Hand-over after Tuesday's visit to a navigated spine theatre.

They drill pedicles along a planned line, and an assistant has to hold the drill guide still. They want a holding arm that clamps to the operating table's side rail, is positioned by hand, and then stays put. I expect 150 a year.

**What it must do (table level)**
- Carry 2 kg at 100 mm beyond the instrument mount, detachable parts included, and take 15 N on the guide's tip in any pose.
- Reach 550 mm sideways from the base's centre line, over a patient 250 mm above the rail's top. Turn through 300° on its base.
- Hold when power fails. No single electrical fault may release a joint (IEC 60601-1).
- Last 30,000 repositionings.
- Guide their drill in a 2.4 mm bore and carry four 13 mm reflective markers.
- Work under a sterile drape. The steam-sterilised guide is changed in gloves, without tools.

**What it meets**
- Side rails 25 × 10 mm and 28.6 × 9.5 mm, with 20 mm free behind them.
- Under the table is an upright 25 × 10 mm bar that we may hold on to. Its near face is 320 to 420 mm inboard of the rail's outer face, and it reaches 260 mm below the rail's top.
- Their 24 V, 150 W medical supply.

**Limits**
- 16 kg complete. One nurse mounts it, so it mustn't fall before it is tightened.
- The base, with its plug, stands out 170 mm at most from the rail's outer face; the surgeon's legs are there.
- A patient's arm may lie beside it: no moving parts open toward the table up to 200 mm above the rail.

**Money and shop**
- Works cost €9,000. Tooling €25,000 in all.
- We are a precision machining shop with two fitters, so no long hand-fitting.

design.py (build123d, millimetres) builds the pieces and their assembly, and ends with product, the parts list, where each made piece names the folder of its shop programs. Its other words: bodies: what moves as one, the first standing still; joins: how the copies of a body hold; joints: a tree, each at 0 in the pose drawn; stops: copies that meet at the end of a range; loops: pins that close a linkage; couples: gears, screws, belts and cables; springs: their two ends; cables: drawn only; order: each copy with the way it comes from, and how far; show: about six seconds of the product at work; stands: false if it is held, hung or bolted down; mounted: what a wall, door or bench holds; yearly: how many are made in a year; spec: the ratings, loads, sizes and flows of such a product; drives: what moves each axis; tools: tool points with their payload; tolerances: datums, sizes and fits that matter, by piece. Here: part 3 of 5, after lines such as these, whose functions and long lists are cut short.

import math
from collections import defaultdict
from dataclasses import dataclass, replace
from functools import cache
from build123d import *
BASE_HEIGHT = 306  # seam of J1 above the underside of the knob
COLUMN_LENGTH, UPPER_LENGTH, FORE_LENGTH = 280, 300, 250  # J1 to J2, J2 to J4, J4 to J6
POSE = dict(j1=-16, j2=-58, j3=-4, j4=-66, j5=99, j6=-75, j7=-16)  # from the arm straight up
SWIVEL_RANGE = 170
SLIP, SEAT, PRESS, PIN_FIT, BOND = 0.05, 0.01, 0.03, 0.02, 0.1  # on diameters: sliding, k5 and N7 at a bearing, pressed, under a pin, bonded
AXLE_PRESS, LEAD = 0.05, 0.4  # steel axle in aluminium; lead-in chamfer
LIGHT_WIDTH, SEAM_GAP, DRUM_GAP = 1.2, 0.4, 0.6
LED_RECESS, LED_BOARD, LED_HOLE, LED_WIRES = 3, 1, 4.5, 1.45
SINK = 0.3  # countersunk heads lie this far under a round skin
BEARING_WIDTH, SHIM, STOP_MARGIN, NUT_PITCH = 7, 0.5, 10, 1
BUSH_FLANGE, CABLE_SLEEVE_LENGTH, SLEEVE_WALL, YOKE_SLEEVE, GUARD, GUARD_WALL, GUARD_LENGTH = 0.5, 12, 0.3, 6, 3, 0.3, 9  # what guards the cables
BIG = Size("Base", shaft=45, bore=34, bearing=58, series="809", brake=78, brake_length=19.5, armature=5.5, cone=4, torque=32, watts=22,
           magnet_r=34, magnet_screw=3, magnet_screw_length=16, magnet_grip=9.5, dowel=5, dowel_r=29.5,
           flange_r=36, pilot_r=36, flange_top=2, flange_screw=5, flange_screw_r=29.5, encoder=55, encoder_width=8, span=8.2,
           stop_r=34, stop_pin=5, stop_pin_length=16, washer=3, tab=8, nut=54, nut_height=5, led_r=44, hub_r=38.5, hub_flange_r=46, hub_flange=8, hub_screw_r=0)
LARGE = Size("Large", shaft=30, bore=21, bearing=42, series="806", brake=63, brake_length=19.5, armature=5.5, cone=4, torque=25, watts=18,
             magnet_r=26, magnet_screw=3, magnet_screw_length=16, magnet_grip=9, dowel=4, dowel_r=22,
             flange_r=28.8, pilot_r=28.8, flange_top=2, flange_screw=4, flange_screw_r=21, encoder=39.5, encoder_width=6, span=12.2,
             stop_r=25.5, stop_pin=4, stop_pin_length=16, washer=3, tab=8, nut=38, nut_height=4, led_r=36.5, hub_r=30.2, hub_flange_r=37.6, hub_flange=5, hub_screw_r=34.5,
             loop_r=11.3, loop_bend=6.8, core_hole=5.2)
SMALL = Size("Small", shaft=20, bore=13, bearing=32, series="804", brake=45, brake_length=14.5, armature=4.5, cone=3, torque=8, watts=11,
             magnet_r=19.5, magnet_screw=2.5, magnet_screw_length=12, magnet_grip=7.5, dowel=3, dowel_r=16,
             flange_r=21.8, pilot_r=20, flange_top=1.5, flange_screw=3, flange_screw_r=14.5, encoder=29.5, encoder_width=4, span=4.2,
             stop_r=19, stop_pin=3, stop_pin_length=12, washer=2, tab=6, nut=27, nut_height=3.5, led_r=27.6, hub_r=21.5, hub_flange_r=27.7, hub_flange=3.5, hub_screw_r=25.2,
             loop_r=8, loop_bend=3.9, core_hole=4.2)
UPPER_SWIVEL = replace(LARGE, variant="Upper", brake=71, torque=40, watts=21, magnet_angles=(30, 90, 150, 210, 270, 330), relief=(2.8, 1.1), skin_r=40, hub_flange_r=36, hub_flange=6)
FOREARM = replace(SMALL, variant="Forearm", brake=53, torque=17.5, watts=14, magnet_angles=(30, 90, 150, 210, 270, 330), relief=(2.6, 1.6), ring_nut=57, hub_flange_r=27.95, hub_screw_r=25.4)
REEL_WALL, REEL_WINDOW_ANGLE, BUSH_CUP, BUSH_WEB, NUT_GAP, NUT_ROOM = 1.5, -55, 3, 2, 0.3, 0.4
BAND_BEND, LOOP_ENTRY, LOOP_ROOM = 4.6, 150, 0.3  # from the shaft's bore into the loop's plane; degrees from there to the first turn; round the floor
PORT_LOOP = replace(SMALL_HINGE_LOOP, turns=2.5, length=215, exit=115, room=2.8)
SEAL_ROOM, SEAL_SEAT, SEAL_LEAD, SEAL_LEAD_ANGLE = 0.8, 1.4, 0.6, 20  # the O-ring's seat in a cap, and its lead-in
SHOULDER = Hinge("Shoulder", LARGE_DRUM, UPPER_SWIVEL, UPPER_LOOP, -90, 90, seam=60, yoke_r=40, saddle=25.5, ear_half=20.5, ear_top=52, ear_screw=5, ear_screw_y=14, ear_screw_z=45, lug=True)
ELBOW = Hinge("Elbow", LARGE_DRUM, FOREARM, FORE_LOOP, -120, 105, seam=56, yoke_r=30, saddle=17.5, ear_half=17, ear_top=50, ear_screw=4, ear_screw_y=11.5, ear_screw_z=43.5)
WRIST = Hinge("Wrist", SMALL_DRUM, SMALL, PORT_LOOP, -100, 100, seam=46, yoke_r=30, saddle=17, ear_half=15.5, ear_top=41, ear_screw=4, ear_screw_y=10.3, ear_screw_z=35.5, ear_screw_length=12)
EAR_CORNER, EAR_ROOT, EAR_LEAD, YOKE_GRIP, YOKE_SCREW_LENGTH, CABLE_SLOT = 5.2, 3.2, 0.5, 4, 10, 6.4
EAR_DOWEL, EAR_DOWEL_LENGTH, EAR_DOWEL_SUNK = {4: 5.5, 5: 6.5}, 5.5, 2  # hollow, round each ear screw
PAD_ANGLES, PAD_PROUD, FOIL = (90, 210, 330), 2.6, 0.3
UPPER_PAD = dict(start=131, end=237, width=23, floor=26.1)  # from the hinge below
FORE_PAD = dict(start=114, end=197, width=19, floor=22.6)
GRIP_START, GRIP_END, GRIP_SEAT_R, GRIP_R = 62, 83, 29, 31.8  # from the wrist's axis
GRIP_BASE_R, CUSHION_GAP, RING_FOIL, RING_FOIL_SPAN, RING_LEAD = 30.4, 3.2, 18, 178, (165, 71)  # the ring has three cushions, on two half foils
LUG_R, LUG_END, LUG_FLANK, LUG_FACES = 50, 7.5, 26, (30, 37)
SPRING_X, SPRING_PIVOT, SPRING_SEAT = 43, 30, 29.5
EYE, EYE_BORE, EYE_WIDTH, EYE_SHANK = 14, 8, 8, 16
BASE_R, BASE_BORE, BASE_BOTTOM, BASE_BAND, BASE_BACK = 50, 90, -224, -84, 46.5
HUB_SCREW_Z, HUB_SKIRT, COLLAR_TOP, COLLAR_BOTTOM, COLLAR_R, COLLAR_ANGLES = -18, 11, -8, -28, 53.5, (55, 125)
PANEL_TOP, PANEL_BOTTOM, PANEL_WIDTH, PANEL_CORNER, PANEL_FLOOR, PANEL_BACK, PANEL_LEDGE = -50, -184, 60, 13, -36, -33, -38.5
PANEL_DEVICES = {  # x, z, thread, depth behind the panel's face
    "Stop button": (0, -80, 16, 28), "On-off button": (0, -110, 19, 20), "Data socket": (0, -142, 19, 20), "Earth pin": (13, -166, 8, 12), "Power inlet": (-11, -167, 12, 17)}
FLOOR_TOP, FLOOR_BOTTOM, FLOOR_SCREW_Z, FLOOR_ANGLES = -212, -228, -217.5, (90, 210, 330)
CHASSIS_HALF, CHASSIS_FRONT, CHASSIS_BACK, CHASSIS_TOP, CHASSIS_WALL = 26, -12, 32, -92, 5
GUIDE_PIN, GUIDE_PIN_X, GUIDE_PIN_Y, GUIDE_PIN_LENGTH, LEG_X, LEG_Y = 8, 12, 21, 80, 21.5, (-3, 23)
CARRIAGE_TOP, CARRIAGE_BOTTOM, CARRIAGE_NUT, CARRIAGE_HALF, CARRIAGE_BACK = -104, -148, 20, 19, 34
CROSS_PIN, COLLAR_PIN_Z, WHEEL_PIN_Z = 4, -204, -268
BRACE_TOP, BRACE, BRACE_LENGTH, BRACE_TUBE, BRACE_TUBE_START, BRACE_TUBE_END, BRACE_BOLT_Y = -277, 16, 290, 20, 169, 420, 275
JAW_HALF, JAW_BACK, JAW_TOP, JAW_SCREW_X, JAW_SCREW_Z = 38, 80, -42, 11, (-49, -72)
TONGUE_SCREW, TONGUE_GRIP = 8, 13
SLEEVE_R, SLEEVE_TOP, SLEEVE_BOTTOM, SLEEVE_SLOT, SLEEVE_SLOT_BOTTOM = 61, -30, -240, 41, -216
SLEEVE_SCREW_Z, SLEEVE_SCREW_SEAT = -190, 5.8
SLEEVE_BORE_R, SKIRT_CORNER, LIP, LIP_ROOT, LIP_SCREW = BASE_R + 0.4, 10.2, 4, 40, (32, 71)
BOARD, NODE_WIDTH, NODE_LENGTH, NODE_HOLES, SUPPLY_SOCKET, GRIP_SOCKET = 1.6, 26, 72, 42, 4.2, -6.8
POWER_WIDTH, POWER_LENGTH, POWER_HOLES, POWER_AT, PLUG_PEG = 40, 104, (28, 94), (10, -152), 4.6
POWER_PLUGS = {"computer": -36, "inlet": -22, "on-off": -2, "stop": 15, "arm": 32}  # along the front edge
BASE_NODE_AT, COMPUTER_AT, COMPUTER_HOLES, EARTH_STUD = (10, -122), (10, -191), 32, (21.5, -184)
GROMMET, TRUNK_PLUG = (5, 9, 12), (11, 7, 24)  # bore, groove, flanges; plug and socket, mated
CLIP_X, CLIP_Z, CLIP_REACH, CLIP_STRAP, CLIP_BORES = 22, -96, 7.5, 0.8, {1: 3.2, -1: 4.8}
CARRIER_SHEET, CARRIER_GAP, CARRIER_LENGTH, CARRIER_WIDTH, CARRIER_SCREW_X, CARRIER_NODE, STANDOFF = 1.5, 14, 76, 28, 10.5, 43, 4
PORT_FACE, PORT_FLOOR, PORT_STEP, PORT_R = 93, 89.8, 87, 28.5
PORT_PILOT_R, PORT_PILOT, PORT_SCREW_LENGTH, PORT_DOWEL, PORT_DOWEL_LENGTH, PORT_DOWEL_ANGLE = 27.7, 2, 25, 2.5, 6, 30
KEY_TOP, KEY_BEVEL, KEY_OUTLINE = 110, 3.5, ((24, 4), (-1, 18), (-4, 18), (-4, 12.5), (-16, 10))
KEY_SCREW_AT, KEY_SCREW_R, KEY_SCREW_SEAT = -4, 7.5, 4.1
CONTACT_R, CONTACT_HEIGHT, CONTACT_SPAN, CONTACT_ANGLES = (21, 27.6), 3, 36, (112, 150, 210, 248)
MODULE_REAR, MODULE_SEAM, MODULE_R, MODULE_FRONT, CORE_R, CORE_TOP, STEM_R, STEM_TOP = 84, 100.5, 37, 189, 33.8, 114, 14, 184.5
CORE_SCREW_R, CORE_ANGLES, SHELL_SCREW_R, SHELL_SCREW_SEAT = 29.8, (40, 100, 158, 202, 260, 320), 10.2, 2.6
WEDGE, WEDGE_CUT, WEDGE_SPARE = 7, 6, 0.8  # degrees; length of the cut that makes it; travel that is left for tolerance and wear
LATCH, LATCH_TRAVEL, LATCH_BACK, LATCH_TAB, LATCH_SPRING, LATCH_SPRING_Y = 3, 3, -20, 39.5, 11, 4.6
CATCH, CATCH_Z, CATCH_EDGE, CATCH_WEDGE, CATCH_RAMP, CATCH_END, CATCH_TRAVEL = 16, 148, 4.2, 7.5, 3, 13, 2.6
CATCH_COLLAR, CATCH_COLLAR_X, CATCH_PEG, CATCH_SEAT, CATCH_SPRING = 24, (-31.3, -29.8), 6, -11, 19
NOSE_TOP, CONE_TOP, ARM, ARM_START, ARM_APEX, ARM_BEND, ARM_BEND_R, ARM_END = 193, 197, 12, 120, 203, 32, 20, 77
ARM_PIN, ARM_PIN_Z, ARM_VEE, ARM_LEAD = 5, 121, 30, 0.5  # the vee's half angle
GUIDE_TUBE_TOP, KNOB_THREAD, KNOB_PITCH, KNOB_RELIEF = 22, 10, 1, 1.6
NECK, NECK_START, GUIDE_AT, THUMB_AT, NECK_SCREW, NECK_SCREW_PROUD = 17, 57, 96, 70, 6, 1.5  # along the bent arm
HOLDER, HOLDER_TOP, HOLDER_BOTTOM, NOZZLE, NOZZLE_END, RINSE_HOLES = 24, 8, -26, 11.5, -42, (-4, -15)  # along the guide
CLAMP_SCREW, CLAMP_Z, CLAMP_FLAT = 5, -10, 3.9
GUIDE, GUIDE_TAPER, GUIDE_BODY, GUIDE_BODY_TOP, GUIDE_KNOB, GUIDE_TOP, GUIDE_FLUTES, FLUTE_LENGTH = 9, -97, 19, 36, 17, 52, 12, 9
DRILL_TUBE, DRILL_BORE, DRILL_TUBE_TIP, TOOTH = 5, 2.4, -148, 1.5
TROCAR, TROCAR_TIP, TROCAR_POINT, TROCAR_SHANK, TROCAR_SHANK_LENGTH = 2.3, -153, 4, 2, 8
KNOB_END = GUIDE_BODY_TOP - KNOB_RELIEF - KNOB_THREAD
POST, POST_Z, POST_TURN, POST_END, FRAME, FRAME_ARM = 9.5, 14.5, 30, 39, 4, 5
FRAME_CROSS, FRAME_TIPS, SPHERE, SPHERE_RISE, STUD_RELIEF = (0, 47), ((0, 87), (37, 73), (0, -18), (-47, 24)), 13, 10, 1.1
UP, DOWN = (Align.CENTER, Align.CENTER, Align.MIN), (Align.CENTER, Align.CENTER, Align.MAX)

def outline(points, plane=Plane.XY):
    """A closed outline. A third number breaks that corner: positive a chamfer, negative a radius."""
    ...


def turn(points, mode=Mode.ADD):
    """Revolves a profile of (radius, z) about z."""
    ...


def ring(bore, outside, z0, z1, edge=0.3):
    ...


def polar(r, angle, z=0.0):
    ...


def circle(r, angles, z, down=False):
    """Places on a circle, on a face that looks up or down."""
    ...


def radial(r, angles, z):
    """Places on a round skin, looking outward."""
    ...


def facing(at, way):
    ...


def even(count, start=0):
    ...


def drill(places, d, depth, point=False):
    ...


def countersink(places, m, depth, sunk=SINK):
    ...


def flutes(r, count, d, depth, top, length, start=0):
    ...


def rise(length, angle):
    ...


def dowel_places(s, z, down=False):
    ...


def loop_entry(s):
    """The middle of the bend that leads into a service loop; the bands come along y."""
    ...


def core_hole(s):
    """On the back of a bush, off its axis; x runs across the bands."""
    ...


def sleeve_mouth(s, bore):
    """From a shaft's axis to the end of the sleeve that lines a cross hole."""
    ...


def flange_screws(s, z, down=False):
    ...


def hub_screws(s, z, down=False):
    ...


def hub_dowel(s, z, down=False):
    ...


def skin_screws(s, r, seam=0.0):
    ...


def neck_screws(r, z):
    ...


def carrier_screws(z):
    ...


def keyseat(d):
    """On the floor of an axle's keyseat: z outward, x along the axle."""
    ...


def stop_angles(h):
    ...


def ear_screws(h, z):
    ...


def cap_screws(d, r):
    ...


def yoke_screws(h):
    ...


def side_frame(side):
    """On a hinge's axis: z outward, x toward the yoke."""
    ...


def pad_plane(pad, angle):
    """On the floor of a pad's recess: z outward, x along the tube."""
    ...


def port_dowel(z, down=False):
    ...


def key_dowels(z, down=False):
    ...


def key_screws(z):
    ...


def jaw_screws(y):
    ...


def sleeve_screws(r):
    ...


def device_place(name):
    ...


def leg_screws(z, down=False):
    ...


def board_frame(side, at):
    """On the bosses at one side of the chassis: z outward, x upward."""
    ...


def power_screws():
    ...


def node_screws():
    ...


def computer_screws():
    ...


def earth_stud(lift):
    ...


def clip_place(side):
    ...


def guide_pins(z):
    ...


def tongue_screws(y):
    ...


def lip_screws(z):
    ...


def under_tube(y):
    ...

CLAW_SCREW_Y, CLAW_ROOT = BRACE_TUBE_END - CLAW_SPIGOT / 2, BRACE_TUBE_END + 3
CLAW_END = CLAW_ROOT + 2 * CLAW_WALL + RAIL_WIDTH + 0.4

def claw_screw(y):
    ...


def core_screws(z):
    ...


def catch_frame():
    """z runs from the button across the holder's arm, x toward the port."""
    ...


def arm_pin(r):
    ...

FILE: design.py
@cache
def make_module_nose():
    """The sterile drape hangs on this ring: the module lies under it, and the steam-sterilised holder goes in through it."""
    with BuildPart() as part:
        turn([(ARM / 2 + 0.25, MODULE_FRONT), (23.3, MODULE_FRONT), (23.3, MODULE_FRONT + 0.8), (13, NOSE_TOP), (ARM / 2 + 0.25, NOSE_TOP)])
    return part.part


# ================================================================ instrument holder and drill guide
@cache
def make_holder_cone():
    bore = (ARM + BOND) / 2
    with BuildPart() as part:
        turn([(bore, NOSE_TOP + 0.2), (12.5, NOSE_TOP + 0.2), (12.5, NOSE_TOP + 0.9), (8, CONE_TOP), (bore, CONE_TOP)])
    return part.part


ARM_TANGENT = ARM_BEND_R * math.tan(math.radians(ARM_BEND / 2))


def neck_screw_hole():
    return Pos(0, 0, ARM_APEX) * Rot(0, ARM_BEND, 0) * radial(ARM / 2, [0], THUMB_AT)[0]


@cache
def make_holder_arm():
    floor, apex = CATCH_EDGE - WEDGE_SPARE, ARM_PIN_Z + ARM_PIN / 2 / math.sin(math.radians(ARM_VEE))
    with BuildPart() as part:
        with BuildLine(Plane.XZ):
            FilletPolyline((0, ARM_START), (0, ARM_APEX), (ARM_END * math.sin(math.radians(ARM_BEND)), ARM_APEX + ARM_END * math.cos(math.radians(ARM_BEND))), radius=ARM_BEND_R)
        with BuildSketch(Plane.XY.offset(ARM_START)):
            Circle(ARM / 2)
        sweep()
        chamfer([edge for face in part.faces().filter_by(GeomType.PLANE) for edge in face.edges()], ARM_LEAD)
        # the vee that clocks it on the cross pin, and the notch for the catch
        mouth = rise(apex - ARM_START + 1, ARM_VEE)
        extrude(outline([(-mouth, ARM_START - 1), (mouth, ARM_START - 1), (0, apex, -2.1)], Plane.XZ), ARM, both=True, mode=Mode.SUBTRACT)
        with Locations((-floor, 0, CATCH_Z + 0.3)):
            Box(ARM, ARM, CATCH - 1.4, align=(Align.MAX, Align.CENTER, Align.CENTER), mode=Mode.SUBTRACT)
        with Locations(notch_flank()):
            Box(ARM, ARM, WEDGE_CUT, align=(Align.MAX, Align.CENTER, Align.MIN), mode=Mode.SUBTRACT)
        drill([neck_screw_hole()], NECK_SCREW, ARM)
    return part.part


def notch_flank():
    """At the root of the notch's sloping flank."""
    floor = CATCH_EDGE - WEDGE_SPARE
    return Pos(-floor, 0, CATCH_Z - CATCH / 2 + rise(CATCH_WEDGE - floor, WEDGE)) * Rot(0, -WEDGE, 0)


@cache
def make_holder_neck():
    """z runs along the bent arm."""
    shoulder = GUIDE_AT - HOLDER / 2 + 3.6
    with BuildPart() as part:
        turn([((ARM + 0.1) / 2, NECK_START, LEAD), (NECK / 2, NECK_START, 1), (NECK / 2, shoulder, LEAD), (0, shoulder), (0, ARM_END + 0.5), ((ARM + 0.1) / 2, ARM_END + 0.5)])
        countersink(radial(NECK / 2, [0], THUMB_AT), NECK_SCREW, NECK / 2, -NECK_SCREW_PROUD)  # the screw's cone sets it on the arm without play
    return part.part


@cache
def make_holder_sleeve():
    """z runs along the guide; the arm lies toward +x."""
    bore = (GUIDE + 0.03) / 2
    with BuildPart() as part:
        turn([(bore, HOLDER_TOP, LEAD), (HOLDER / 2, HOLDER_TOP, 0.8), (HOLDER / 2, HOLDER_BOTTOM + 6), (HOLDER / 2 - 4, HOLDER_BOTTOM), (NOZZLE / 2, HOLDER_BOTTOM),
              (NOZZLE / 2, NOZZLE_END, 0.3), (bore, NOZZLE_END, LEAD)])
        drill(radial(HOLDER / 2, [0], -2), NECK + 0.1, 3.6)
        drill(rinse_holes(), 4, HOLDER / 2)
        drill(radial(HOLDER / 2, [90], CLAMP_Z), CLAMP_SCREW, HOLDER / 2)
    return part.part


def rinse_holes():
    return [place for z in RINSE_HOLES for place in radial(HOLDER / 2, [180], z)]


@cache
def thumb_screw(m, length, head, height):
    with BuildPart() as part:
        turn([(0, -length), (m / 2, -length, 0.3), (m / 2, 0), (head / 2, 0, 0.4), (head / 2, height, 0.8), (0, height)])
    return part.part


@cache
def make_guide_tube():
    bore, top = (DRILL_TUBE + 0.1) / 2, GUIDE_TUBE_TOP
    with BuildPart() as part:
        turn([(bore, top), (GUIDE / 2, top, LEAD), (GUIDE / 2, GUIDE_TAPER + 5), (bore + 0.7, GUIDE_TAPER), (bore, GUIDE_TAPER)])
        with Locations((0, CLAMP_FLAT, CLAMP_Z)):  # the clamp screw's flat
            Box(GUIDE, GUIDE, CLAMP_SCREW + 2, align=(Align.CENTER, Align.MIN, Align.CENTER), mode=Mode.SUBTRACT)
    return part.part


@cache
def make_guide_body():
    bore, thread = (GUIDE - PIN_FIT) / 2, KNOB_THREAD / 2
    with BuildPart() as part:
        turn([(bore, HOLDER_TOP, LEAD), (HOLDER / 2 - 0.5, HOLDER_TOP, 0.8), (HOLDER / 2 - 0.5, POST_Z + 6.5, 1), (GUIDE_BODY / 2, POST_Z + 6.5), (GUIDE_BODY / 2, GUIDE_BODY_TOP, 1.5),
              (thread, GUIDE_BODY_TOP), (thread, GUIDE_TUBE_TOP + 0.5), (bore, GUIDE_TUBE_TOP + 0.5)])
        drill(radial(HOLDER / 2 - 0.5, [180 + POST_TURN], POST_Z), POST + 0.1, 3.5)
        flutes(GUIDE_BODY / 2, GUIDE_FLUTES, 3.4, 0.6, GUIDE_BODY_TOP, FLUTE_LENGTH)
    return part.part


@cache
def make_guide_knob():
    """Carries the trocar. With both unscrewed, the drill goes in."""
    thread, relief = KNOB_THREAD / 2, GUIDE_BODY_TOP - KNOB_RELIEF
    with BuildPart() as part:
        turn([(0, KNOB_END), (thread, KNOB_END, 0.7), (thread, relief), (thread - 0.75, relief), (thread - 0.75, GUIDE_BODY_TOP), (6.5, GUIDE_BODY_TOP),
              (6.5, GUIDE_BODY_TOP + 5), (GUIDE_KNOB / 2, GUIDE_BODY_TOP + 5, 1), (GUIDE_KNOB / 2, GUIDE_TOP, 1.5), (0, GUIDE_TOP)])
        drill(circle(0, [0], KNOB_END, down=True), TROCAR_SHANK, TROCAR_SHANK_LENGTH + 1.5, point=True)
        flutes(GUIDE_KNOB / 2, GUIDE_FLUTES, 3.4, 0.6, GUIDE_TOP, GUIDE_TOP - GUIDE_BODY_TOP - 5)
    return part.part


@cache
def make_trocar():
    top, shank = KNOB_END + TROCAR_SHANK_LENGTH, (TROCAR_SHANK + PIN_FIT) / 2
    with BuildPart() as part:
        turn([(0, TROCAR_TIP), (0.1, TROCAR_TIP), (TROCAR / 2, TROCAR_TIP + TROCAR_POINT), (TROCAR / 2, KNOB_END), (shank, KNOB_END), (shank, top, 0.2), (0, top)])
    return part.part


@cache
def make_drill_tube():
    """Two crossed vees leave four teeth, which bite into the bone."""
    with BuildPart() as part:
        ring(DRILL_BORE, DRILL_TUBE, DRILL_TUBE_TIP, GUIDE_TUBE_TOP, edge=0)
        for plane in (Plane.XZ, Plane.YZ):
            extrude(outline([(-TOOTH, DRILL_TUBE_TIP), (TOOTH, DRILL_TUBE_TIP), (0, DRILL_TUBE_TIP + TOOTH)], plane), DRILL_TUBE, both=True, mode=Mode.SUBTRACT)
    return part.part


@cache
def make_marker_post():
    """z runs outward from the guide's axis."""
    with BuildPart() as part:
        turn([(0, HOLDER / 2 - 4), (POST / 2, HOLDER / 2 - 4, LEAD), (POST / 2, POST_END, LEAD), (2.4, POST_END), (2.4, POST_END + FRAME + 2, LEAD), (0, POST_END + FRAME + 2)])
    return part.part


@cache
def make_marker_frame():
    with BuildPart() as part:
        with BuildSketch():
            for tip in FRAME_TIPS:
                with Locations(Pos(*FRAME_CROSS) * Rot(0, 0, math.degrees(math.atan2(tip[1] - FRAME_CROSS[1], tip[0] - FRAME_CROSS[0])))):
                    Rectangle(math.dist(tip, FRAME_CROSS), FRAME_ARM, align=(Align.MIN, Align.CENTER))
            with Locations(*FRAME_TIPS):
                Circle(4.2)
            with Locations(FRAME_CROSS, (0, POST_Z)):
                Circle(5.5)
        extrude(amount=FRAME)
        drill([Pos(*tip, FRAME) for tip in FRAME_TIPS], 3, FRAME)
        drill([Pos(0, POST_Z, FRAME)], 4.9, FRAME)
    return part.part


@cache
def make_marker_stud():
    collar = SPHERE_RISE - 6
    with BuildPart() as part:
        turn([(0, -FRAME), (1.5, -FRAME, 0.3), (1.5, -STUD_RELIEF), (1.15, -STUD_RELIEF), (1.15, 0), (2.8, 0), (2.8, 1.5), (2, 2.3), (2, collar), (1.15, collar), (1.15, collar + STUD_RELIEF),
              (1.5, collar + STUD_RELIEF), (1.5, SPHERE_RISE, 0.3), (0, SPHERE_RISE)])
    return part.part


@cache
def make_marker_sphere():
    with BuildPart() as part:
        Sphere(SPHERE / 2)
        with Locations((0, 0, -6)):
            Box(SPHERE, SPHERE, 2, align=DOWN, mode=Mode.SUBTRACT)
        drill([Pos(0, 0, 1)], 3, 7)
    return part.part


BASE = Pos(0, 0, BASE_HEIGHT)
COLUMN = BASE * Rot(0, 0, POSE["j1"])
SHOULDER_AT = COLUMN * Pos(0, 0, COLUMN_LENGTH)
SHOULDER_LINK = SHOULDER_AT * Rot(POSE["j2"], 0, 0)
UPPER = SHOULDER_LINK * Rot(0, 0, POSE["j3"])
ELBOW_AT = UPPER * Pos(0, 0, UPPER_LENGTH)
ELBOW_LINK = ELBOW_AT * Rot(POSE["j4"], 0, 0)
FORE = ELBOW_LINK * Rot(0, 0, POSE["j5"])
WRIST_AT = FORE * Pos(0, 0, FORE_LENGTH)
WRIST_LINK = WRIST_AT * Rot(POSE["j6"], 0, 0)
TIP = WRIST_LINK * Rot(0, 0, POSE["j7"])
HOLDER_ARM = TIP * Rot(0, 0, 180)
ALONG_ARM = HOLDER_ARM * Pos(0, 0, ARM_APEX) * Rot(0, ARM_BEND, 0)
GUIDE_AXIS = ALONG_ARM * Pos(2, 0, GUIDE_AT) * Rot(0, 90, 0)
MARKER = GUIDE_AXIS * Plane(origin=(0, 0, 0), x_dir=polar(1, 270 + POST_TURN), z_dir=polar(1, 180 + POST_TURN)).location
FLIP = Rot(180, 0, 0)

PLACES, BODIES, JOINS, STOPS, HOLDS = defaultdict(list), defaultdict(list), [], [], {}


def point(frame, *p):
    return [round(v, 3) for v in (frame * Pos(*p)).position]


def way(frame, *v):
    return [round(c, 6) for c in ((frame * Pos(*v)).position - frame.position).normalized()]


def put(piece, body, *places):
    """Sets copies of a piece on a body, and gives their names."""
    names = []
    for place in places:
        PLACES[piece].append(place)
        names.append(f"{piece}-{len(PLACES[piece])}")
    BODIES[body] += names
    return names


def join(these, that, how):
    JOINS.extend([name, that[0], how] for name in these)


def step(copies, frame=None, toward=(0, 0, 1), travel=80):
    return {"put": copies, "from": way(frame, *toward), "travel": travel} if frame else {"put": copies}


def group(name, steps, frame, toward, travel):
    return [{"group": name, "steps": steps}, step([f"@{name}"], frame, toward, travel)]


def fasten(piece, body, frame, places, sunk=0.0, travel=45):
    """Screws that go in along their own axes; those that are parallel share a step."""
    steps = {}  # all but the hand screws and those that pass through plastic get threadlocker, which also seals the caps' set screws; it is listed as no join
    for place in places:
        spot = frame * place * Pos(0, 0, -sunk)
        steps.setdefault(tuple(round(c, 3) + 0.0 for c in way(spot, 0, 0, 1)), step([], spot, travel=travel))["put"] += put(piece, body, spot)
    return list(steps.values())


def screw_name(m, length, strong=False):
    """Strong screws, of class 12.9, carry a brake's torque by friction."""
    return f"{'Strong screw' if strong else 'Screw'} M{m:g}x{length:g}"


def fit_brake(s, frame, armature_body, magnet_frame, magnet_body, pins):
    """The brake, and its steps. The shim is picked from a set of 0.3 to 0.7: it sets the gap, and in a hinge the width between the ears."""
    brake = put(f"{s.brake_name} brake armature", armature_body, frame) + put(f"{s.brake_name} brake magnet", magnet_body, magnet_frame)
    join(pins[:1], brake, "press")
    return brake, [step(brake, frame), step(put(f"{s.name} shim", armature_body, frame * Pos(0, 0, s.brake_length - SHIM)), frame)]


def fit_bearing(name, frame, inner_body, outer_body):
    return put(f"{name} inner ring", inner_body, frame) + put(f"{name} outer ring", outer_body, frame)


def fit_encoder(s, frame, rotor_body, stator_body, housing):
    unit = put(f"{s.name} encoder rotor", rotor_body, frame) + put(f"{s.name} encoder stator", stator_body, frame)
    join(unit[1:], housing, "glue")
    return unit


def fit_light(s, name, body, face, housing):
    """LED board and light ring, in the recess of a face."""
    board, light = put(f"{s.name} LED board", body, face * Pos(0, 0, -LED_RECESS)), put(f"{name} light ring", body, face)
    join(light, housing, "glue")
    return [step(board, face), step(light, face)]


def loop_frame(loop, end, twist):
    """Of a loop's bush or reel, which is glued in with the joint at mid travel. end turns with the housing, and stands twist degrees from there."""
    return end * Rot(0, 0, loop.exit - 360 * loop.turns - twist)


def hinge_twist(joint, h, side):
    return side * (POSE[joint] - (h.low + h.high) / 2)


def fit_bush(s, body, end, shaft, holder="cable bush"):
    bush = put(f"{s.name} {holder}", body, end)
    join(bush, shaft, "glue")
    return step(bush, end)


def fit_sleeve(s, bore, body, outward, housing):
    """outward stands on a shaft's axis, and looks along the cross hole."""
    sleeve = put(f"Cable sleeve {bore}", body, outward * Pos(0, 0, sleeve_mouth(s, bore)))
    join(sleeve, housing, "glue")  # with silicone adhesive
    return step(sleeve, outward)


def swivel_steps(joint, s, inner, inner_body, outer, outer_body, shaft, loop=None):
    """What goes on a swivel's shaft. inner turns with the shaft, outer with the hub; both stand at the seam."""
    pins = put(f"{s.name} swivel dowel", inner_body, *(inner * p for p in dowel_places(s, s.flange_top + s.armature - 2 - SWIVEL_DOWEL[s])))
    join(pins, shaft, "press")
    brake, brake_steps = fit_brake(s, inner * Pos(0, 0, s.flange_top), inner_body, outer * Pos(0, 0, s.flange_top), outer_body, pins)
    hub = put(f"{s.brake_name} swivel hub", outer_body, outer)
    near, far = (fit_bearing(f"{s.name} swivel bearing", inner * Pos(0, 0, z), inner_body, outer_body) for z in (s.hub_face, s.hub_end - BEARING_WIDTH))
    join(near[1:] + far[1:], hub, "press")
    stop = put(f"{s.name} stop pin", outer_body, outer * Pos(s.stop_r, 0, s.hub_end + SHIM + s.washer - s.stop_pin_length))
    join(stop, hub, "press")
    guard = put("Lead guard", outer_body, outer * Pos(-s.guard_r - GUARD / 2, 0, s.guard_top - GUARD_LENGTH))
    join(guard, hub, "glue")
    parts = [step(hub), step(near, outer, (0, 0, -1), 30), step(stop, outer), step(guard, outer, (-1, 0, 0), 20)]
    if s.ring_nut:
        clock = put(f"{s.brake_name} hub dowel", outer_body, *(outer * p for p in hub_dowel(s, s.hub_face)))
        join(clock, hub, "press")
        parts.append(step(clock, outer))
    steps = [step(pins, inner), *brake_steps, *group(f"{joint} hub", parts, outer, (0, 0, 1), 60),
             *fasten(screw_name(s.magnet_screw, s.magnet_screw_length, True), outer_body, outer, circle(s.magnet_r, s.magnet_angles, s.hub_face + s.magnet_grip))]
    if s.span > 2 * s.encoder_width:
        steps.append(step(put(f"{s.name} spacer", inner_body, inner * Pos(0, 0, s.hub_face + BEARING_WIDTH)), inner))
    encoder = fit_encoder(s, inner * Pos(0, 0, s.encoder_z - s.encoder_width / 2), inner_body, outer_body, hub)
    join(encoder[:1], shaft, "glue")
    washer = put(f"{s.name} stop washer", inner_body, inner * Pos(0, 0, s.hub_end + SHIM))
    HOLDS[joint] = brake
    STOPS.extend({"joint": joint, "at": end * SWIVEL_RANGE - POSE[joint], "between": washer + stop} for end in (-1, 1))
    end = Pos(0, 0, s.shaft_end)
    bush = fit_bush(s, inner_body, loop_frame(loop, outer * end, POSE[joint]), shaft, loop.holder) if loop else fit_bush(s, inner_body, inner * end, shaft)
    return [*steps, step(encoder, inner), step(far, inner), step(put(f"{s.name} shim", inner_body, inner * Pos(0, 0, s.hub_end)), inner), step(washer, inner),
            step(put(f"{s.name} locknut", inner_body, inner * Pos(0, 0, s.hub_end + SHIM + s.washer)), inner), bush]


def node_steps(body, frame):
    """A node on two posts; the frame lies under the board."""
    return [step(put("Joint node", body, frame), frame), *fasten(screw_name(2.5, 5), body, frame, [Pos(0, 0, BOARD) * p for p in node_screws()])]


def hinge_steps(joint, h, fixed, fixed_body, moving, moving_body):
    """A hinge with its nodes, and the steps of its bushes, which go in once the leads are threaded. fixed and moving stand on its axis."""
    d, s = h.drum, h.drum.size
    body = put(f"{d.name} hinge body", fixed_body, fixed)
    axle = put(f"{d.name} hinge axle", fixed_body, fixed * side_frame(1))
    pins = put(f"{d.name} hinge dowel", fixed_body, *(fixed * side_frame(1) * p for p in dowel_places(s, -HINGE_DOWEL[s] / 2)))
    key = put(f"{d.name} axle key", fixed_body, fixed * side_frame(1) * keyseat(d))
    join(axle + pins, body, "press")
    join(key, axle, "press")
    steps = [step(body), *group(f"{joint} axle", [step(axle), step(key, fixed, travel=20)], fixed, (1, 0, 0), 100), step(pins, fixed, (1, 0, 0)), fit_sleeve(s, d.cable_sleeve, fixed_body, fixed * FLIP, body)]
    bushes = []
    for side in (-1, 1):
        inner, outer = fixed * side_frame(side), moving * side_frame(side)
        HOLDS[joint], brake_steps = fit_brake(s, inner * Pos(0, 0, d.web), fixed_body, outer * Pos(0, 0, d.web), moving_body, pins[::side])
        steps += brake_steps
        cheek = put(f"{h.name} side ring", moving_body, outer)
        bearing = fit_bearing(f"{d.name} hinge bearing", inner * Pos(0, 0, d.boss_face), fixed_body, moving_body)
        join(bearing[1:], cheek, "press")
        parts = [step(cheek), step(bearing, outer, (0, 0, -1), 30), *fit_light(s, f"{d.name} hinge", moving_body, outer * Pos(0, 0, d.ring_face) * FLIP, cheek)]
        if side > 0:
            stops = put(f"{s.name} stop pin", moving_body, *(outer * p for p in circle(s.stop_r, stop_angles(h), d.washer_seat + s.washer + 0.3 - s.stop_pin_length)))
            join(stops, cheek, "press")
            parts.append(step(stops, outer))
        steps += group(f"{joint} ring {side:+}", parts, outer, (0, 0, 1), 50)
        steps += fasten(screw_name(s.magnet_screw, s.magnet_screw_length, True), moving_body, outer, circle(s.magnet_r, s.magnet_angles, d.boss_face + s.magnet_grip))
        beyond = inner * Pos(0, 0, d.boss_face + BEARING_WIDTH)
        if side < 0:
            steps.append(step(fit_encoder(s, beyond, fixed_body, moving_body, cheek), inner))
        else:
            steps.append(step(put(f"{s.name} spacer", fixed_body, beyond), inner))
            washer = put(f"{s.name} stop washer", fixed_body, inner * Pos(0, 0, d.washer_seat))
            steps.append(step(washer, inner))
            STOPS.extend({"joint": joint, "at": end - POSE[joint], "between": washer + [pin]} for end, pin in zip((h.high, h.low), stops))
        steps.append(step(put(f"{s.name} locknut", fixed_body, inner * Pos(0, 0, d.washer_seat + s.washer * (side > 0))), inner))
        bushes.append(fit_bush(s, fixed_body, loop_frame(d.loop, outer * Pos(0, 0, d.axle_end), hinge_twist(joint, h, side)), axle))
    under = fixed * Pos(0, 0, -d.neck_end)
    carrier = put("Node carrier", fixed_body, under)
    parts, nodes = [step(carrier), step(put("Grommet", fixed_body, under), under, travel=10)], []
    for side in (1, -1):
        leg = under * carrier_leg(side)
        posts = put("Standoff", fixed_body, *(leg * p for p in node_screws()))
        join(posts, carrier, "press")  # they are clinched in, and their heads are left off
        parts.append(step(posts, leg, (0, 0, -1), 6))
        nodes += node_steps(fixed_body, leg * Pos(0, 0, STANDOFF))
    plug = put("Trunk plug", fixed_body, under * Pos(0, CARRIER_GAP / 2, -CARRIER_LENGTH))
    join(plug, carrier, "glue")
    return [*steps, *group(f"{joint} carrier", parts, fixed, (0, 0, -1), 30), *fasten(screw_name(3, 6), fixed_body, under, carrier_screws(-CARRIER_SHEET), travel=90), *nodes,
            step(plug, under, (1, 0, 0), 30)], bushes


def carrier_leg(side):
    """On the inner face of one leg: z outward, x up."""
    return Plane(origin=(0, side * CARRIER_GAP / 2, -CARRIER_NODE), x_dir=(0, 0, 1), z_dir=(0, side, 0)).location


def hinge_in_tube(joint, h, fixed, fixed_body, moving, moving_body, link):
    """The finished link beyond is screwed to the hinge, and its leads are threaded and plugged in while the nodes lie open. Then all of it goes into the tube."""
    d, (hinge, bushes) = h.drum, hinge_steps(joint, h, fixed, fixed_body, moving, moving_body)
    return [*group(joint, [*hinge, *group(f"link on {joint}", link, moving, (0, 0, 1), 50), *bushes, *close_hinge(h, moving, moving_body)], fixed, (0, 0, 1), 130),
            *fasten("Sunk screw M3x8", fixed_body, fixed, neck_screws(d.neck_r, -d.neck), SINK, 20)]


def link_steps(joint, h, link, link_body, frame, body, tube, hub_screw=None, end=()):
    """A tube with its swivel and the yoke below it. end: the steps of a plate that the hub's screws hold too."""
    s, inner, outer = h.swivel, link * Pos(0, 0, h.seam), frame * Pos(0, 0, h.seam)
    shaft, saddle = put(f"{s.name} swivel shaft", link_body, inner), put(f"{h.name} yoke", link_body, link)
    return [step(tube), *group(joint, [step(shaft), *swivel_steps(joint, s, inner, link_body, outer, body, shaft, h.swivel_loop)], frame, (0, 0, -1), 80), *end,
            *([step(put(f"{s.brake_name} ring nut", body, outer), frame, (0, 0, -1), 40)] if s.ring_nut else
              fasten("Sunk screw M3x8", body, outer, skin_screws(s, s.skin_r), SINK, 20) if s.skin_r else
              fasten(screw_name(s.magnet_screw, hub_screw), body, outer, hub_screws(s, s.hub_face, down=True), travel=50)),
            *group(f"{h.name} yoke", [step(saddle), *fit_light(s, f"{s.name} swivel", link_body, link * Pos(0, 0, h.face), saddle),
                                       *(fit_sleeve(s, YOKE_SLEEVE, link_body, link * Pos(0, 0, h.cable_z - 0.5) * side_frame(side), saddle) for side in (1, -1))], link, (0, 0, -1), 40),
            *fasten(screw_name(s.flange_screw, YOKE_SCREW_LENGTH, True), link_body, link, yoke_screws(h))]


def pad_steps(name, pad, frame, body, tube):
    steps = []
    for angle in PAD_ANGLES:
        floor = frame * pad_plane(pad, angle).location
        foil, cushion = put(f"{name} grip sensor", body, floor), put(f"{name} grip pad", body, floor * Pos(0, 0, FOIL))
        join(foil, tube, "glue")
        join(cushion, foil, "glue")  # primed, with a silicone adhesive that cures cold
        steps += group(cushion[0], [step(foil), step(cushion, floor, travel=20)], floor, (0, 0, 1), 20)
    return steps


def close_hinge(h, link, body):
    """Ear dowels and screws, seals and caps."""
    d, steps = h.drum, []
    for side in (-1, 1):
        outer = link * side_frame(side)
        dowels = put(f"Dowel sleeve M{h.ear_screw}", body, *(outer * p for p in ear_screws(h, d.ring_face - EAR_DOWEL_SUNK)))
        join(dowels, [f"{h.name} side ring-{1 + (side > 0)}"], "press")
        steps += [step(dowels, outer, travel=20), *fasten(screw_name(h.ear_screw, h.ear_screw_length), body, outer, ear_screws(h, d.cap_seam - h.ear_screw - 0.3), travel=20),
                  step(put(f"{d.name} cap seal", body, outer * Pos(0, 0, d.cap_seam + SEAL_SEAT / 2)), outer, travel=20), step(put(f"{d.name} hinge cap", body, outer), outer, travel=20),
                  *fasten("Set screw M3x3", body, outer, cap_screws(d, d.cap_spigot_r - SLIP / 2 + 3), travel=8)]
    return steps


def spring_frame(side):
    """At a gas spring's lower pivot: z toward its lug, x along the pins."""
    low, high = point(COLUMN, side * SPRING_X, 0, SPRING_PIVOT), point(SHOULDER_LINK, side * SPRING_X, 0, -LUG_R)
    return Plane(origin=low, x_dir=way(COLUMN, 1, 0, 0), z_dir=Vector(high) - Vector(low)).location, math.dist(low, high)


def spring_steps(side, name):
    frame, length = spring_frame(side)
    top = frame * Pos(0, 0, length) * FLIP
    seats = (("Lower", "column", COLUMN * facing((side * SPRING_SEAT, 0, SPRING_PIVOT), (side, 0, 0)), SPRING_SEAT),
             ("Upper", "shoulder", SHOULDER_LINK * facing((side * LUG_FACES[1], 0, -LUG_R), (side, 0, 0)), LUG_FACES[1]))
    spring = [step(put("Gas spring body", f"{name} spring", frame) + put("Gas spring rod", f"{name} rod", top)),
              step(put("Gas spring eye", f"{name} spring", frame), frame, (0, 0, -1), 15), step(put("Gas spring eye", f"{name} rod", top), top, (0, 0, -1), 15)]
    steps = [step(put(f"{level} pivot bush", body, seat), seat, travel=20) for level, body, seat, _ in seats]
    steps += group(f"{name} gas spring", spring, COLUMN, (side, 0, 0), 40)
    for level, body, seat, x in seats:
        steps += fasten(f"{level} pivot screw", body, seat, [Pos(0, 0, SPRING_X + EYE_WIDTH / 2 + 0.1 - x)], travel=30)
    return steps


def cross_pin(length, z):
    pin = put(f"Cross pin {CROSS_PIN}x{length}", "spindle", BASE * facing((-length / 2, 0, z), (1, 0, 0)))
    join(pin, spindle, "press")
    return step(pin, BASE, (1, 0, 0), 2 * length + 10)


SWIVEL_DOWEL, HINGE_DOWEL = {BIG: 16, **dict.fromkeys((LARGE, UPPER_SWIVEL), 14), **dict.fromkeys((SMALL, FOREARM), 12)}, {LARGE: 18, SMALL: 14}  # a swivel's dowels pass through armature, flange and yoke

# ---------------------------------------------------------------- base
housing, chassis = put("Base housing", "base", BASE), put("Chassis", "base", BASE)
carriage, spindle, base_floor = put("Carriage", "jaw", BASE), put("Spindle", "spindle", BASE), put("Base floor", "base", BASE)
guides, bush = put("Guide pin", "base", *(BASE * p for p in guide_pins(CHASSIS_TOP - GUIDE_PIN_LENGTH))), put("Spindle bush", "base", BASE * Pos(0, 0, FLOOR_TOP))
join(guides, chassis, "press")
join(bush, base_floor, "press")
power, computer = BASE * board_frame(1, POWER_AT), BASE * board_frame(-1, COMPUTER_AT)
clamp_steps = [
    step(chassis), step(carriage, BASE, (0, 1, 0)), step(guides, BASE, travel=90),
    *group("spindle", [step(spindle), step(put("Thrust collar", "spindle", BASE), BASE, (0, 0, -1), 110), cross_pin(20, COLLAR_PIN_Z)], BASE, (0, 0, -1), 100),
    *group("floor", [step(base_floor), step(bush, BASE, travel=20)], BASE, (0, 0, -1), 100),
    *fasten(screw_name(4, 16), "base", BASE, leg_screws(FLOOR_TOP - 8, down=True)),
    step(put("Power board", "base", power), power), *fasten(screw_name(2.5, 5), "base", power, [Pos(0, 0, BOARD) * p for p in power_screws()]),
    step(put("Computer", "base", computer), computer), *fasten(screw_name(2.5, 5), "base", computer, [Pos(0, 0, BOARD) * p for p in computer_screws()]),
    *node_steps("base", BASE * board_frame(-1, BASE_NODE_AT)), *fasten("Earth screw", "base", BASE, [earth_stud(0)])]
for side, bore in CLIP_BORES.items():
    clip = BASE * clip_place(side)
    clamp_steps += [step(put(f"Cable clip {bore}", "base", clip), clip), *fasten(screw_name(3, 6), "base", clip, [Pos(0, 0, 2 * CLIP_STRAP)])]
panel = put("Panel", "base", BASE)
join(panel, housing, "glue")
panel_steps, SECOND_HALF = [step(panel)], {"Stop button": ("Stop mushroom", "stop"), "Power inlet": ("Power plug", "base")}

for device, (_, _, thread, _) in PANEL_DEVICES.items():
    face = BASE * device_place(device)
    unit = put(device, "base", face) + (put(*SECOND_HALF[device], face) if device in SECOND_HALF else [])
    panel_steps += [step(unit, face), step(put(f"Panel nut M{thread}", "base", face * Pos(0, 0, PANEL_FLOOR - PANEL_BACK) * FLIP), face, (0, 0, -1))]
fixed_jaw, moving_jaw = put("Fixed jaw", "base", BASE), put("Moving jaw", "jaw", BASE)
collar = put("Collar", "base", BASE)
column, turning = put("Column", "column", COLUMN), COLUMN * FLIP
base_shaft = put("Base swivel shaft", "column", turning)
# Leads are threaded with their crimped contacts bare, which then click into their keyed housings. They have no steps of their own
# The chassis goes in last. The leads of panel and column have slack enough to be plugged in and clipped while it is drawn out, and it comes out again for service.
ORDER = [
    step(housing), *group("panel", panel_steps, BASE, (0, -1, 0), 60),
    *group("column", [step(column), *fit_light(BIG, "Base swivel", "column", turning * Pos(0, 0, -LIGHT_WIDTH / 2), column), step(base_shaft, turning),
                      *fasten(screw_name(5, 12), "column", turning, flange_screws(BIG, BIG.flange_top - BIG.flange_screw - 0.2)),
                      *swivel_steps("j1", BIG, turning, "column", BASE * FLIP, "base", base_shaft)], BASE, (0, 0, 1), 70),
    *fasten("Sunk screw M4x8", "base", BASE, radial(BASE_R, even(6), HUB_SCREW_Z), SINK, 20),
    step(collar, BASE, travel=260), *fasten("Set screw M3x3", "base", BASE, radial(BASE_R + 3, COLLAR_ANGLES, COLLAR_BOTTOM + 4), travel=8),
    *group("clamp", clamp_steps, BASE, (0, 0, -1), 150), *fasten("Sunk screw M4x12", "base", BASE, radial(BASE_R, FLOOR_ANGLES, FLOOR_SCREW_Z), SINK, 20),
    step(fixed_jaw, BASE, (0, 1, 0)), *fasten(screw_name(6, 16), "base", BASE, jaw_screws(BASE_BACK + 8)),
    step(moving_jaw, BASE, (0, 1, 0)), *fasten(screw_name(TONGUE_SCREW, 25), "jaw", BASE, tongue_screws(CARRIAGE_BACK + TONGUE_GRIP))]

# ---------------------------------------------------------------- the arm, built from the port toward the shoulder
upper_arm, forearm, port = put("Upper arm", "upper arm", UPPER), put("Forearm", "forearm", FORE), put("Port housing", "tip", TIP)
ring_sensor = put("Ring grip sensor", "tip", *(TIP * Pos(0, 0, GRIP_START + 0.5) * Rot(0, 0, RING_LEAD[0] + turned) for turned in (-90, 90)))
grip_ring = put("Grip ring", "tip", TIP)
join(ring_sensor, port, "glue")
join(grip_ring, ring_sensor, "glue")  # like the pads
port_plate, port_key = put("Port plate", "tip", TIP), put("Port key", "tip", TIP)
plate_dowel = put("Port dowel", "tip", TIP * port_dowel(GRIP_END - PORT_DOWEL_LENGTH / 2)[0])
key_pins = put("Port dowel", "tip", *(TIP * p for p in key_dowels(PORT_FLOOR)))
contacts = put("Contact block", "tip", *(TIP * Pos(0, 0, PORT_FACE) * Rot(0, 0, a) for a in CONTACT_ANGLES))
join(plate_dowel, port, "press")
join(key_pins, port_plate, "press")
join(contacts, port_plate, "glue")
port_steps = link_steps("j7", WRIST, WRIST_LINK, "wrist", TIP, "tip", port, PORT_SCREW_LENGTH, [
    step(ring_sensor, TIP), step(grip_ring, TIP), step(plate_dowel, TIP),
    *group("port plate", [step(port_plate), step(key_pins, TIP), step(port_key, TIP), *fasten(screw_name(3, 16), "tip", TIP, key_screws(KEY_TOP - KEY_SCREW_SEAT)), step(contacts, TIP)], TIP, (0, 0, 1), 40)])
forearm_steps = [*link_steps("j5", ELBOW, ELBOW_LINK, "elbow", FORE, "forearm", forearm), *pad_steps("Forearm", FORE_PAD, FORE, "forearm", forearm),
                 *hinge_in_tube("j6", WRIST, WRIST_AT, "forearm", WRIST_LINK, "wrist", port_steps)]
upper_steps = [*link_steps("j3", SHOULDER, SHOULDER_LINK, "shoulder", UPPER, "upper arm", upper_arm), *pad_steps("Upper", UPPER_PAD, UPPER, "upper arm", upper_arm),
               *hinge_in_tube("j4", ELBOW, ELBOW_AT, "upper arm", ELBOW_LINK, "elbow", forearm_steps)]
ORDER += [*hinge_in_tube("j2", SHOULDER, SHOULDER_AT, "column", SHOULDER_LINK, "shoulder", upper_steps), *spring_steps(-1, "left"), *spring_steps(1, "right")]

# ---------------------------------------------------------------- module, holder and guide
# The module is built aside and clicks onto the key, the holder clicks into the module, and the guide comes out by its hand screw.
# Here they are built on the port, and are one body with it
socket, core, shell = put("Module socket", "tip", TIP), put("Module core", "tip", TIP), put("Module shell", "tip", TIP)
latch, paddle, rest = put("Latch slide", "latch", TIP * Pos(0, 0, MODULE_SEAM)), put("Latch paddle", "latch", TIP), put("Thumb rest", "tip", TIP * Rot(0, 0, 180))
LATCH_AXES = [TIP * facing((LATCH_BACK - LATCH_SPRING, side * LATCH_SPRING_Y, MODULE_SEAM + LATCH / 2), (1, 0, 0)) for side in (1, -1)]
CATCH_AXIS = TIP * catch_frame()
latch_springs, nose = put("Latch spring", "tip", *LATCH_AXES), put("Module nose", "tip", TIP)
catch, button, catch_spring = put("Holder catch", "catch", CATCH_AXIS), put("Module button", "catch", TIP), put("Catch spring", "tip", CATCH_AXIS * Pos(0, 0, CATCH_COLLAR_X[1]))
pin_block, seat_pin = put("Spring pin block", "tip", TIP * Pos(0, 0, PORT_FACE + CONTACT_HEIGHT) * Rot(0, 0, CONTACT_ANGLES[2])), put("Holder pin", "tip", TIP * arm_pin(-ARM))
join(paddle, latch, "glue")
join(rest + nose, shell, "glue")
join(button, catch, "glue")
join(pin_block, socket, "glue")
join(seat_pin, core, "press")
holder_arm, cone = put("Holder arm", "tip", HOLDER_ARM), put("Holder cone", "tip", TIP)
neck, holder = put("Holder neck", "tip", ALONG_ARM), put("Holder sleeve", "tip", GUIDE_AXIS)
guide_tube, guide_body, guide_knob, drill_tube, trocar = (put(name, "tip", GUIDE_AXIS) for name in ("Guide tube", "Guide body", "Guide knob", "Drill tube", "Trocar"))
post, array = put("Marker post", "tip", MARKER * Pos(0, POST_Z)), put("Marker frame", "tip", MARKER * Pos(0, 0, POST_END))
join(trocar, guide_knob, "press")
for piece, other in ((cone, holder_arm), (neck, holder), (post, guide_body), (array, post), (drill_tube, guide_tube), (guide_tube, guide_body)):
    join(piece, other, "weld")  # laser seams; the guide tube's lies at the foot of the body, away from its thread
ORDER += [
    *group("socket", [step(socket), step(pin_block, TIP, (0, 0, -1))], TIP, (0, 0, 1), 30),
    {"put": latch, "path": [[-LATCH_TRAVEL * c for c in way(TIP, 1, 0, 0)], [20 * c for c in way(TIP, 0, 0, 1)]]}, step(latch_springs, TIP),
    *group("core", [step(core), step(seat_pin, TIP, (0, 1, 0), 40)], TIP, (0, 0, 1), 30), *fasten(screw_name(2.5, 12), "tip", TIP, core_screws(CORE_TOP - 5.5)),
    step(catch_spring, TIP, (-1, 0, 0), 30), step(catch, TIP, (-1, 0, 0), 60), step(shell, TIP, travel=100),
    *fasten(screw_name(2.5, 8), "tip", TIP, circle(SHELL_SCREW_R, even(3), MODULE_FRONT - SHELL_SCREW_SEAT)),
    step(button, TIP, (-1, 0, 0)), step(rest, TIP, (-1, 0, 0)), step(paddle, TIP, (1, 0, 0)), step(nose, TIP),
    {"group": "holder", "steps": [step(holder_arm), step(cone, TIP, (0, 0, -1), 100), *group("holder head", [step(holder), step(neck, ALONG_ARM, (0, 0, -1), 20)], ALONG_ARM, (0, 0, 1), 40),
                                  *fasten("Neck screw", "tip", ALONG_ARM, radial(NECK / 2 + NECK_SCREW_PROUD, [0], THUMB_AT), travel=20)]},
    step(["@holder"], TIP, travel=100) | {"aside": {name: [CATCH_TRAVEL * c for c in way(TIP, 1, 0, 0)] for name in catch + button}},
    *group("guide", [step(guide_body), *group("tubes", [step(guide_tube), step(drill_tube, GUIDE_AXIS, (0, 0, -1), 130)], GUIDE_AXIS, (0, 0, -1), 30), step(post, MARKER), step(array, MARKER),
                     step(put("Marker stud", "tip", *(MARKER * Pos(*tip, POST_END + FRAME) for tip in FRAME_TIPS)), MARKER),
                     step(put("Marker sphere", "tip", *(MARKER * Pos(*tip, POST_END + FRAME + SPHERE_RISE) for tip in FRAME_TIPS)), MARKER),
                     *group("trocar", [step(guide_knob), step(trocar, GUIDE_AXIS, (0, 0, -1), 30)], GUIDE_AXIS, (0, 0, 1), 200)], GUIDE_AXIS, (0, 0, 1), 170),
    *fasten("Guide clamp screw", "tip", GUIDE_AXIS, radial(CLAMP_FLAT + 10, [90], CLAMP_Z), travel=15)]

# ---------------------------------------------------------------- covers, hand wheel, brace and rail
wheel, knob, rail = put("Hand wheel", "spindle", BASE), put("Clamp knob", "knob", BASE), put("Side rail", "base", BASE)
brace_bar, brace_tube = put("Brace bar", "brace", BASE), put("Brace tube", "strut", BASE)
length_screw = fasten("Brace lever", "brace", BASE, [under_tube(BRACE_BOLT_Y)])
ORDER += [
    step(put("Sleeve", "base", BASE), BASE, (0, 0, -1), 290), *fasten(screw_name(4, 10), "base", BASE, sleeve_screws(SLEEVE_R - SLEEVE_SCREW_SEAT), travel=20),
    step(wheel, BASE, (0, 0, -1)), cross_pin(24, WHEEL_PIN_Z),
    *group("brace", [step(brace_bar), step(brace_tube, BASE, (0, 1, 0), 140), *length_screw, step(put("Brace claw", "strut", BASE), BASE, (0, 1, 0), 40),
                     *fasten(screw_name(5, 12), "strut", BASE, [under_tube(CLAW_SCREW_Y)]), *fasten("Brace hand screw", "strut", BASE, [claw_screw(CLAW_END + 2.6)])], BASE, (0, 0, -1), 40),
    step(knob, BASE, (0, 0, -1)),
    {"put": put("Shield", "base", BASE), "path": [[0, 0, 1], [0, 100, 0]]}, *fasten(screw_name(4, 10), "base", BASE, lip_screws(JAW_TOP + LIP), travel=20),
    step(rail, BASE, (-1, 0, 0), 130)]  # the rail is the table's: the arm is hung on it with the jaw open, and the wheel is tightened

# ================================================================ cables, but for the mains unit's lead
# Rails: 24 V, 6.3 A from an external medical supply -> power inlet -> 7 A fuse and a P-MOSFET against reverse polarity on the power board -> on/off button.
#   From there 5 V, 1 A (converter on the power board) feeds the computer. The arm's 24 V (5.6 A with two grips held; the computer frees no more at once) passes both
#   closed contacts of the stop button first, so the stop locks every brake without software. Each node makes its own 3.3 V, 0.1 A.
# Power line (2 x 0.75 mm2) and CAN pair run from the base to the last nodes, with a keyed plug under each hinge and a branch from it to each node.
#   The bus ends in 120 ohms on the nodes of J1 and J7, whose solder jumpers are closed.
#   Each node has its own 2.5 A fuse. A brake opens only while two switches conduct, one in each of its leads. The node reads the coil's voltage back to test
#   each switch before it lets go, and a watchdog opens both if the controller hangs.
# Joint   node sits in   brake, on the node's switches   by the node's loom also                        on the node's grip socket
# J1      base           22 W, 0.9 A                     encoder (SPI), one LED ring
# J2      column         2 x 18 W, 1.5 A                 encoder, two LED rings
# J3      column         21 W, 0.9 A                     encoder, one LED ring
# J4      upper arm      2 x 18 W, 1.5 A                 encoder, two LED rings                         one pad
# J5      upper arm      14 W, 0.6 A                     encoder, one LED ring                          two pads
# J6      forearm        2 x 11 W, 0.9 A                 encoder, two LED rings                         one pad
# J7      forearm        11 W, 0.45 A                    encoder, one LED ring, the grip ring, the port   two pads
# The grips are force-sensing resistors between 3.3 V and the node's inputs. A group is freed only while two of its foils are pressed.
#   The ring's two foils share one pair of cores: they are in series with 4.7 kohm, and a reading below that is taken for a shorted lead.
# The port has the CAN pair, ground, a coding line, and 24 V from a switch and a 0.5 A fuse on J7's node,
#   which stays dead until the module's coding resistor pulls that line toward ground. The data socket goes to the computer, the earth pin to the chassis.
# Cores have thin ETFE walls and no jacket: 1.5 across for power, 0.76 in the looms (13 at most). A lead of several cores is drawn as one round cable
POWER_LINE, BUS_LINE, LOOM, BRANCH, PAIR, LEAD_WIRE = (3, "red rubber"), (1.6, "#6a3fa0 plastic"), (3.2, "#77797c plastic"), (2.2, "black rubber"), (1.5, "black rubber"), (0.8, "black rubber")
# From J2 on, every core crosses its joint in a spiral service loop of two to three turns: under each cap of a hinge, and on the end of each swivel's shaft.
#   There the cores are fine-stranded, and woven into flat bands that stand on edge, one or two cores thick; the bands slide on each other.
#   Neutral silicone beds the inner end in the hole of the bush or reel, and the outer end in the ear's slot, in the port plate or in the leads' guard, where power line and bus are laced on.
BAND, LAYER = 1.5, 0.8
TRUNK_FOLD = 40  # slack beside the carrier, so that the trunk is plugged in before the hinge goes into its tube
TRUNK_Y, LOOM_Y = -1.5, 1.3  # side by side in axles and ears
X, Y, Z = Vector(1, 0, 0), Vector(0, 1, 0), Vector(0, 0, 1)
CABLES = []


def via(body, frame, *stations):
    """Stations of (x, y, z, direction) in one frame."""
    return [[body, point(frame, x, y, z), way(frame, *heading)] for x, y, z, heading in stations]


def cable(kind, *runs):
    CABLES.append({"d": kind[0], "finish": kind[1], "through": [station for run in runs for station in run]})


def into_axle(h, fixed, body, side, y):
    """Up the neck, through the cross hole and round into the axle."""
    d, s = h.drum, h.drum.size
    mouth, (apart, near) = sleeve_mouth(s, d.cable_sleeve), (1.65, d.cable_sleeve / 2 - 2.6) if y > 0 else (1.4, -1.8)
    return via(body, fixed, (side * 1.7, near, -d.neck + 2, Z), (side * apart, near, -mouth - CABLE_SLEEVE_LENGTH, Z), (side * apart, near, -mouth, Z), (side * 12, y, 0, side * X))


def service_loop(loop, s, end, twist, shaft_body, housing_body, leads):
    """leads, from the inside outward: (kind, its run so far, its bands, its way on). Each band is (thickness, distance from the loop's inner side, height above the middle).
    The turns are free between their two ends, and are listed with the housing"""
    frame, sweep, middle = loop_frame(loop, end, twist), math.radians(360 * loop.turns + twist), loop.floor + loop.room / 2
    opening = loop.floor_r + LOOP_ROOM - s.loop_r
    bow, count = 6 * (loop.length / sweep - s.loop_r - opening / 2), round(12 * loop.turns)
    thick = max(inside + band for _, _, bands, _ in leads for band, inside, _ in bands)
    for n, (kind, run, bands, onward) in enumerate(leads):
        fan = via(shaft_body, frame * core_hole(s), (*polar(1.8, 180 + 360 * n / len(leads), -7), Z))
        if run:
            cable(kind, run, fan)
        for band, inside, above in bands:
            lane, z = inside + band / 2, middle + above
            entry = [*via(shaft_body, frame * core_hole(s), (lane - thick / 2, 0, 0, Z), (lane - thick / 2, 0, BUSH_WEB + BUSH_CUP + z - BAND_BEND, Z)),
                     *via(shaft_body, frame * loop_entry(s), *((*polar(s.loop_bend + lane, a, z), Vector(*polar(1, a + 90))) for a in range(0, LOOP_ENTRY, 50)))]
            turns = []
            for k in range(count + 1):
                u = k / count
                r, slope = s.loop_r + lane + (opening + bow * (1 - u)) * u, (opening + bow * (1 - 2 * u)) / sweep
                turns += via(housing_body if k else shaft_body, frame * Rot(0, 0, math.degrees(sweep * u)), (r, 0, z, slope * X + r * Y))
            cable((band, kind[1]), fan, entry, turns, onward)


def side_by_side(*leads):
    """Lays the bands of several leads against each other."""
    laid, inside = [], 0
    for kind, run, bands, onward in leads:
        laid.append((kind, run, [(band, inside + sum(bands[:k]), 0) for k, band in enumerate(bands)], onward))
        inside += sum(bands)
    return laid


def through_ear(h, moving, body, side, y):
    """From the outer end of the loop under the cap to the swivel's shaft."""
    d = h.drum
    return via(body, moving, (side * (d.ring_floor + 2), y, d.loop.floor_r + 1.6, -side * X), (side * (d.cap_seam - 3.3), y, d.cap_spigot_r, Z),
               (side * (d.ring_face - 2), y, h.cable_z - 0.5, -side * X), (side * sleeve_mouth(h.swivel, YOKE_SLEEVE), y, h.cable_z - 0.5, -side * X), (side * 1.7, y, h.cable_z + 10, Z))


def swivel_leads(s, frame, body):
    """Through the guard, outside the stop's dog, and down the hub's groove to the brake. The encoder's lead leaves it there."""
    r = s.guard_r + GUARD / 2
    guard = via(body, frame, (-r, 0, s.guard_top, -Z), (-r, 0, s.guard_top - GUARD_LENGTH, -Z))
    cable(PAIR, guard[1:], via(body, frame, (-s.guard_r + 1, 0, s.encoder_z, X), (-s.encoder / 2, 0, s.encoder_z, X)))
    cable(PAIR, guard[1:], via(body, frame, (-s.magnet_r, 0, s.hub_face + s.hub_flange, -Z), (-s.magnet_r, 0, s.hub_face, -Z)))
    return guard


def over_reel(loop, end, body, bore, y):
    """Up past the reel's cover, into the tube's narrow bore."""
    top = loop.floor + loop.room + REEL_WALL
    return via(body, end, (-loop.floor_r - 1.3, y + 2, top, Z + 0.45 * X - 0.4 * Y), (1.8 - bore / 2, y, top + 9, Z))


def trunk_fold(under, body, bore, y, side):
    """Up the tube's wall, down again between the carrier's legs, and round into the plug."""
    wall, back, plug = 1.8 - bore / 2, -TRUNK_PLUG[0] / 2 - 4.8, side * 1.7
    top, foot = TRUNK_FOLD - CARRIER_LENGTH, -CARRIER_LENGTH
    return via(body, under, (wall, y, top, Z), ((wall + back) / 2, y, top + (back - wall) / 2, X), (back, y, top, -Z), (back, y, foot, -Z),
               ((back + plug) / 2, (y + PLUG_Y) / 2, foot - (plug - back) / 2, (plug - back) * X + (PLUG_Y - y) * Y))


def to_contacts(angle, r):
    """Along the wall from the loop's end, and up through the port plate."""
    z, along = WRIST.seam + SMALL.shaft_end + PORT_LOOP.floor + PORT_LOOP.room / 2, range(PORT_LOOP.exit + 35, angle - 10, 35)
    return via("tip", TIP, *((*polar(r, a, z), Vector(*polar(1, a + 90))) for a in along), (*polar(CONTACT_R[0] + 0.1, angle, PORT_FLOOR + 2), Z), (*polar(CONTACT_R[0] + 0.1, angle, PORT_FACE), Z))


def ring_leads(h, moving, body, side, start):
    """Under a cap: to the LED board and the magnet, and on one side to the encoder."""
    d, s = h.drum, h.drum.size
    back = d.ring_face + LED_RECESS
    for hole in (-LED_WIRES, 0, LED_WIRES):  # blue, amber, 24 V
        cable(LEAD_WIRE, start, via(body, moving, (side * (d.cap_seam - 2.6), hole / 2, s.led_circle + hole - 1.5, Z - side * X), (side * back, 0, s.led_circle + hole, -side * X)))
    if side < 0:
        cable(BRANCH, start, via(body, moving, (side * (d.washer_seat - s.encoder_width / 2), 1, s.encoder / 2, -Z)))
    cable(PAIR, start, via(body, moving, (side * (back + 1), 0, s.magnet_r, -side * X), (side * d.boss_face, 0, s.magnet_r, -side * X)))


def node_plug(frame, body, end, y=0.0, inward=False):
    """The loom's plug is at the upper end of a node, those of supply and grips at the lower."""
    return via(body, frame, (end * NODE_LENGTH / 2, y, BOARD + 2.2, (-end if inward else end) * X))


POWER_FRAME, BASE_NODE, COMPUTER_FRAME = BASE * board_frame(1, POWER_AT), BASE * board_frame(-1, BASE_NODE_AT), BASE * board_frame(-1, COMPUTER_AT)


def power_plug(name, inward=True):
    return via("base", POWER_FRAME, (POWER_PLUGS[name], POWER_WIDTH / 2 - 1.5, BOARD + 2.2, -Y if inward else Y))
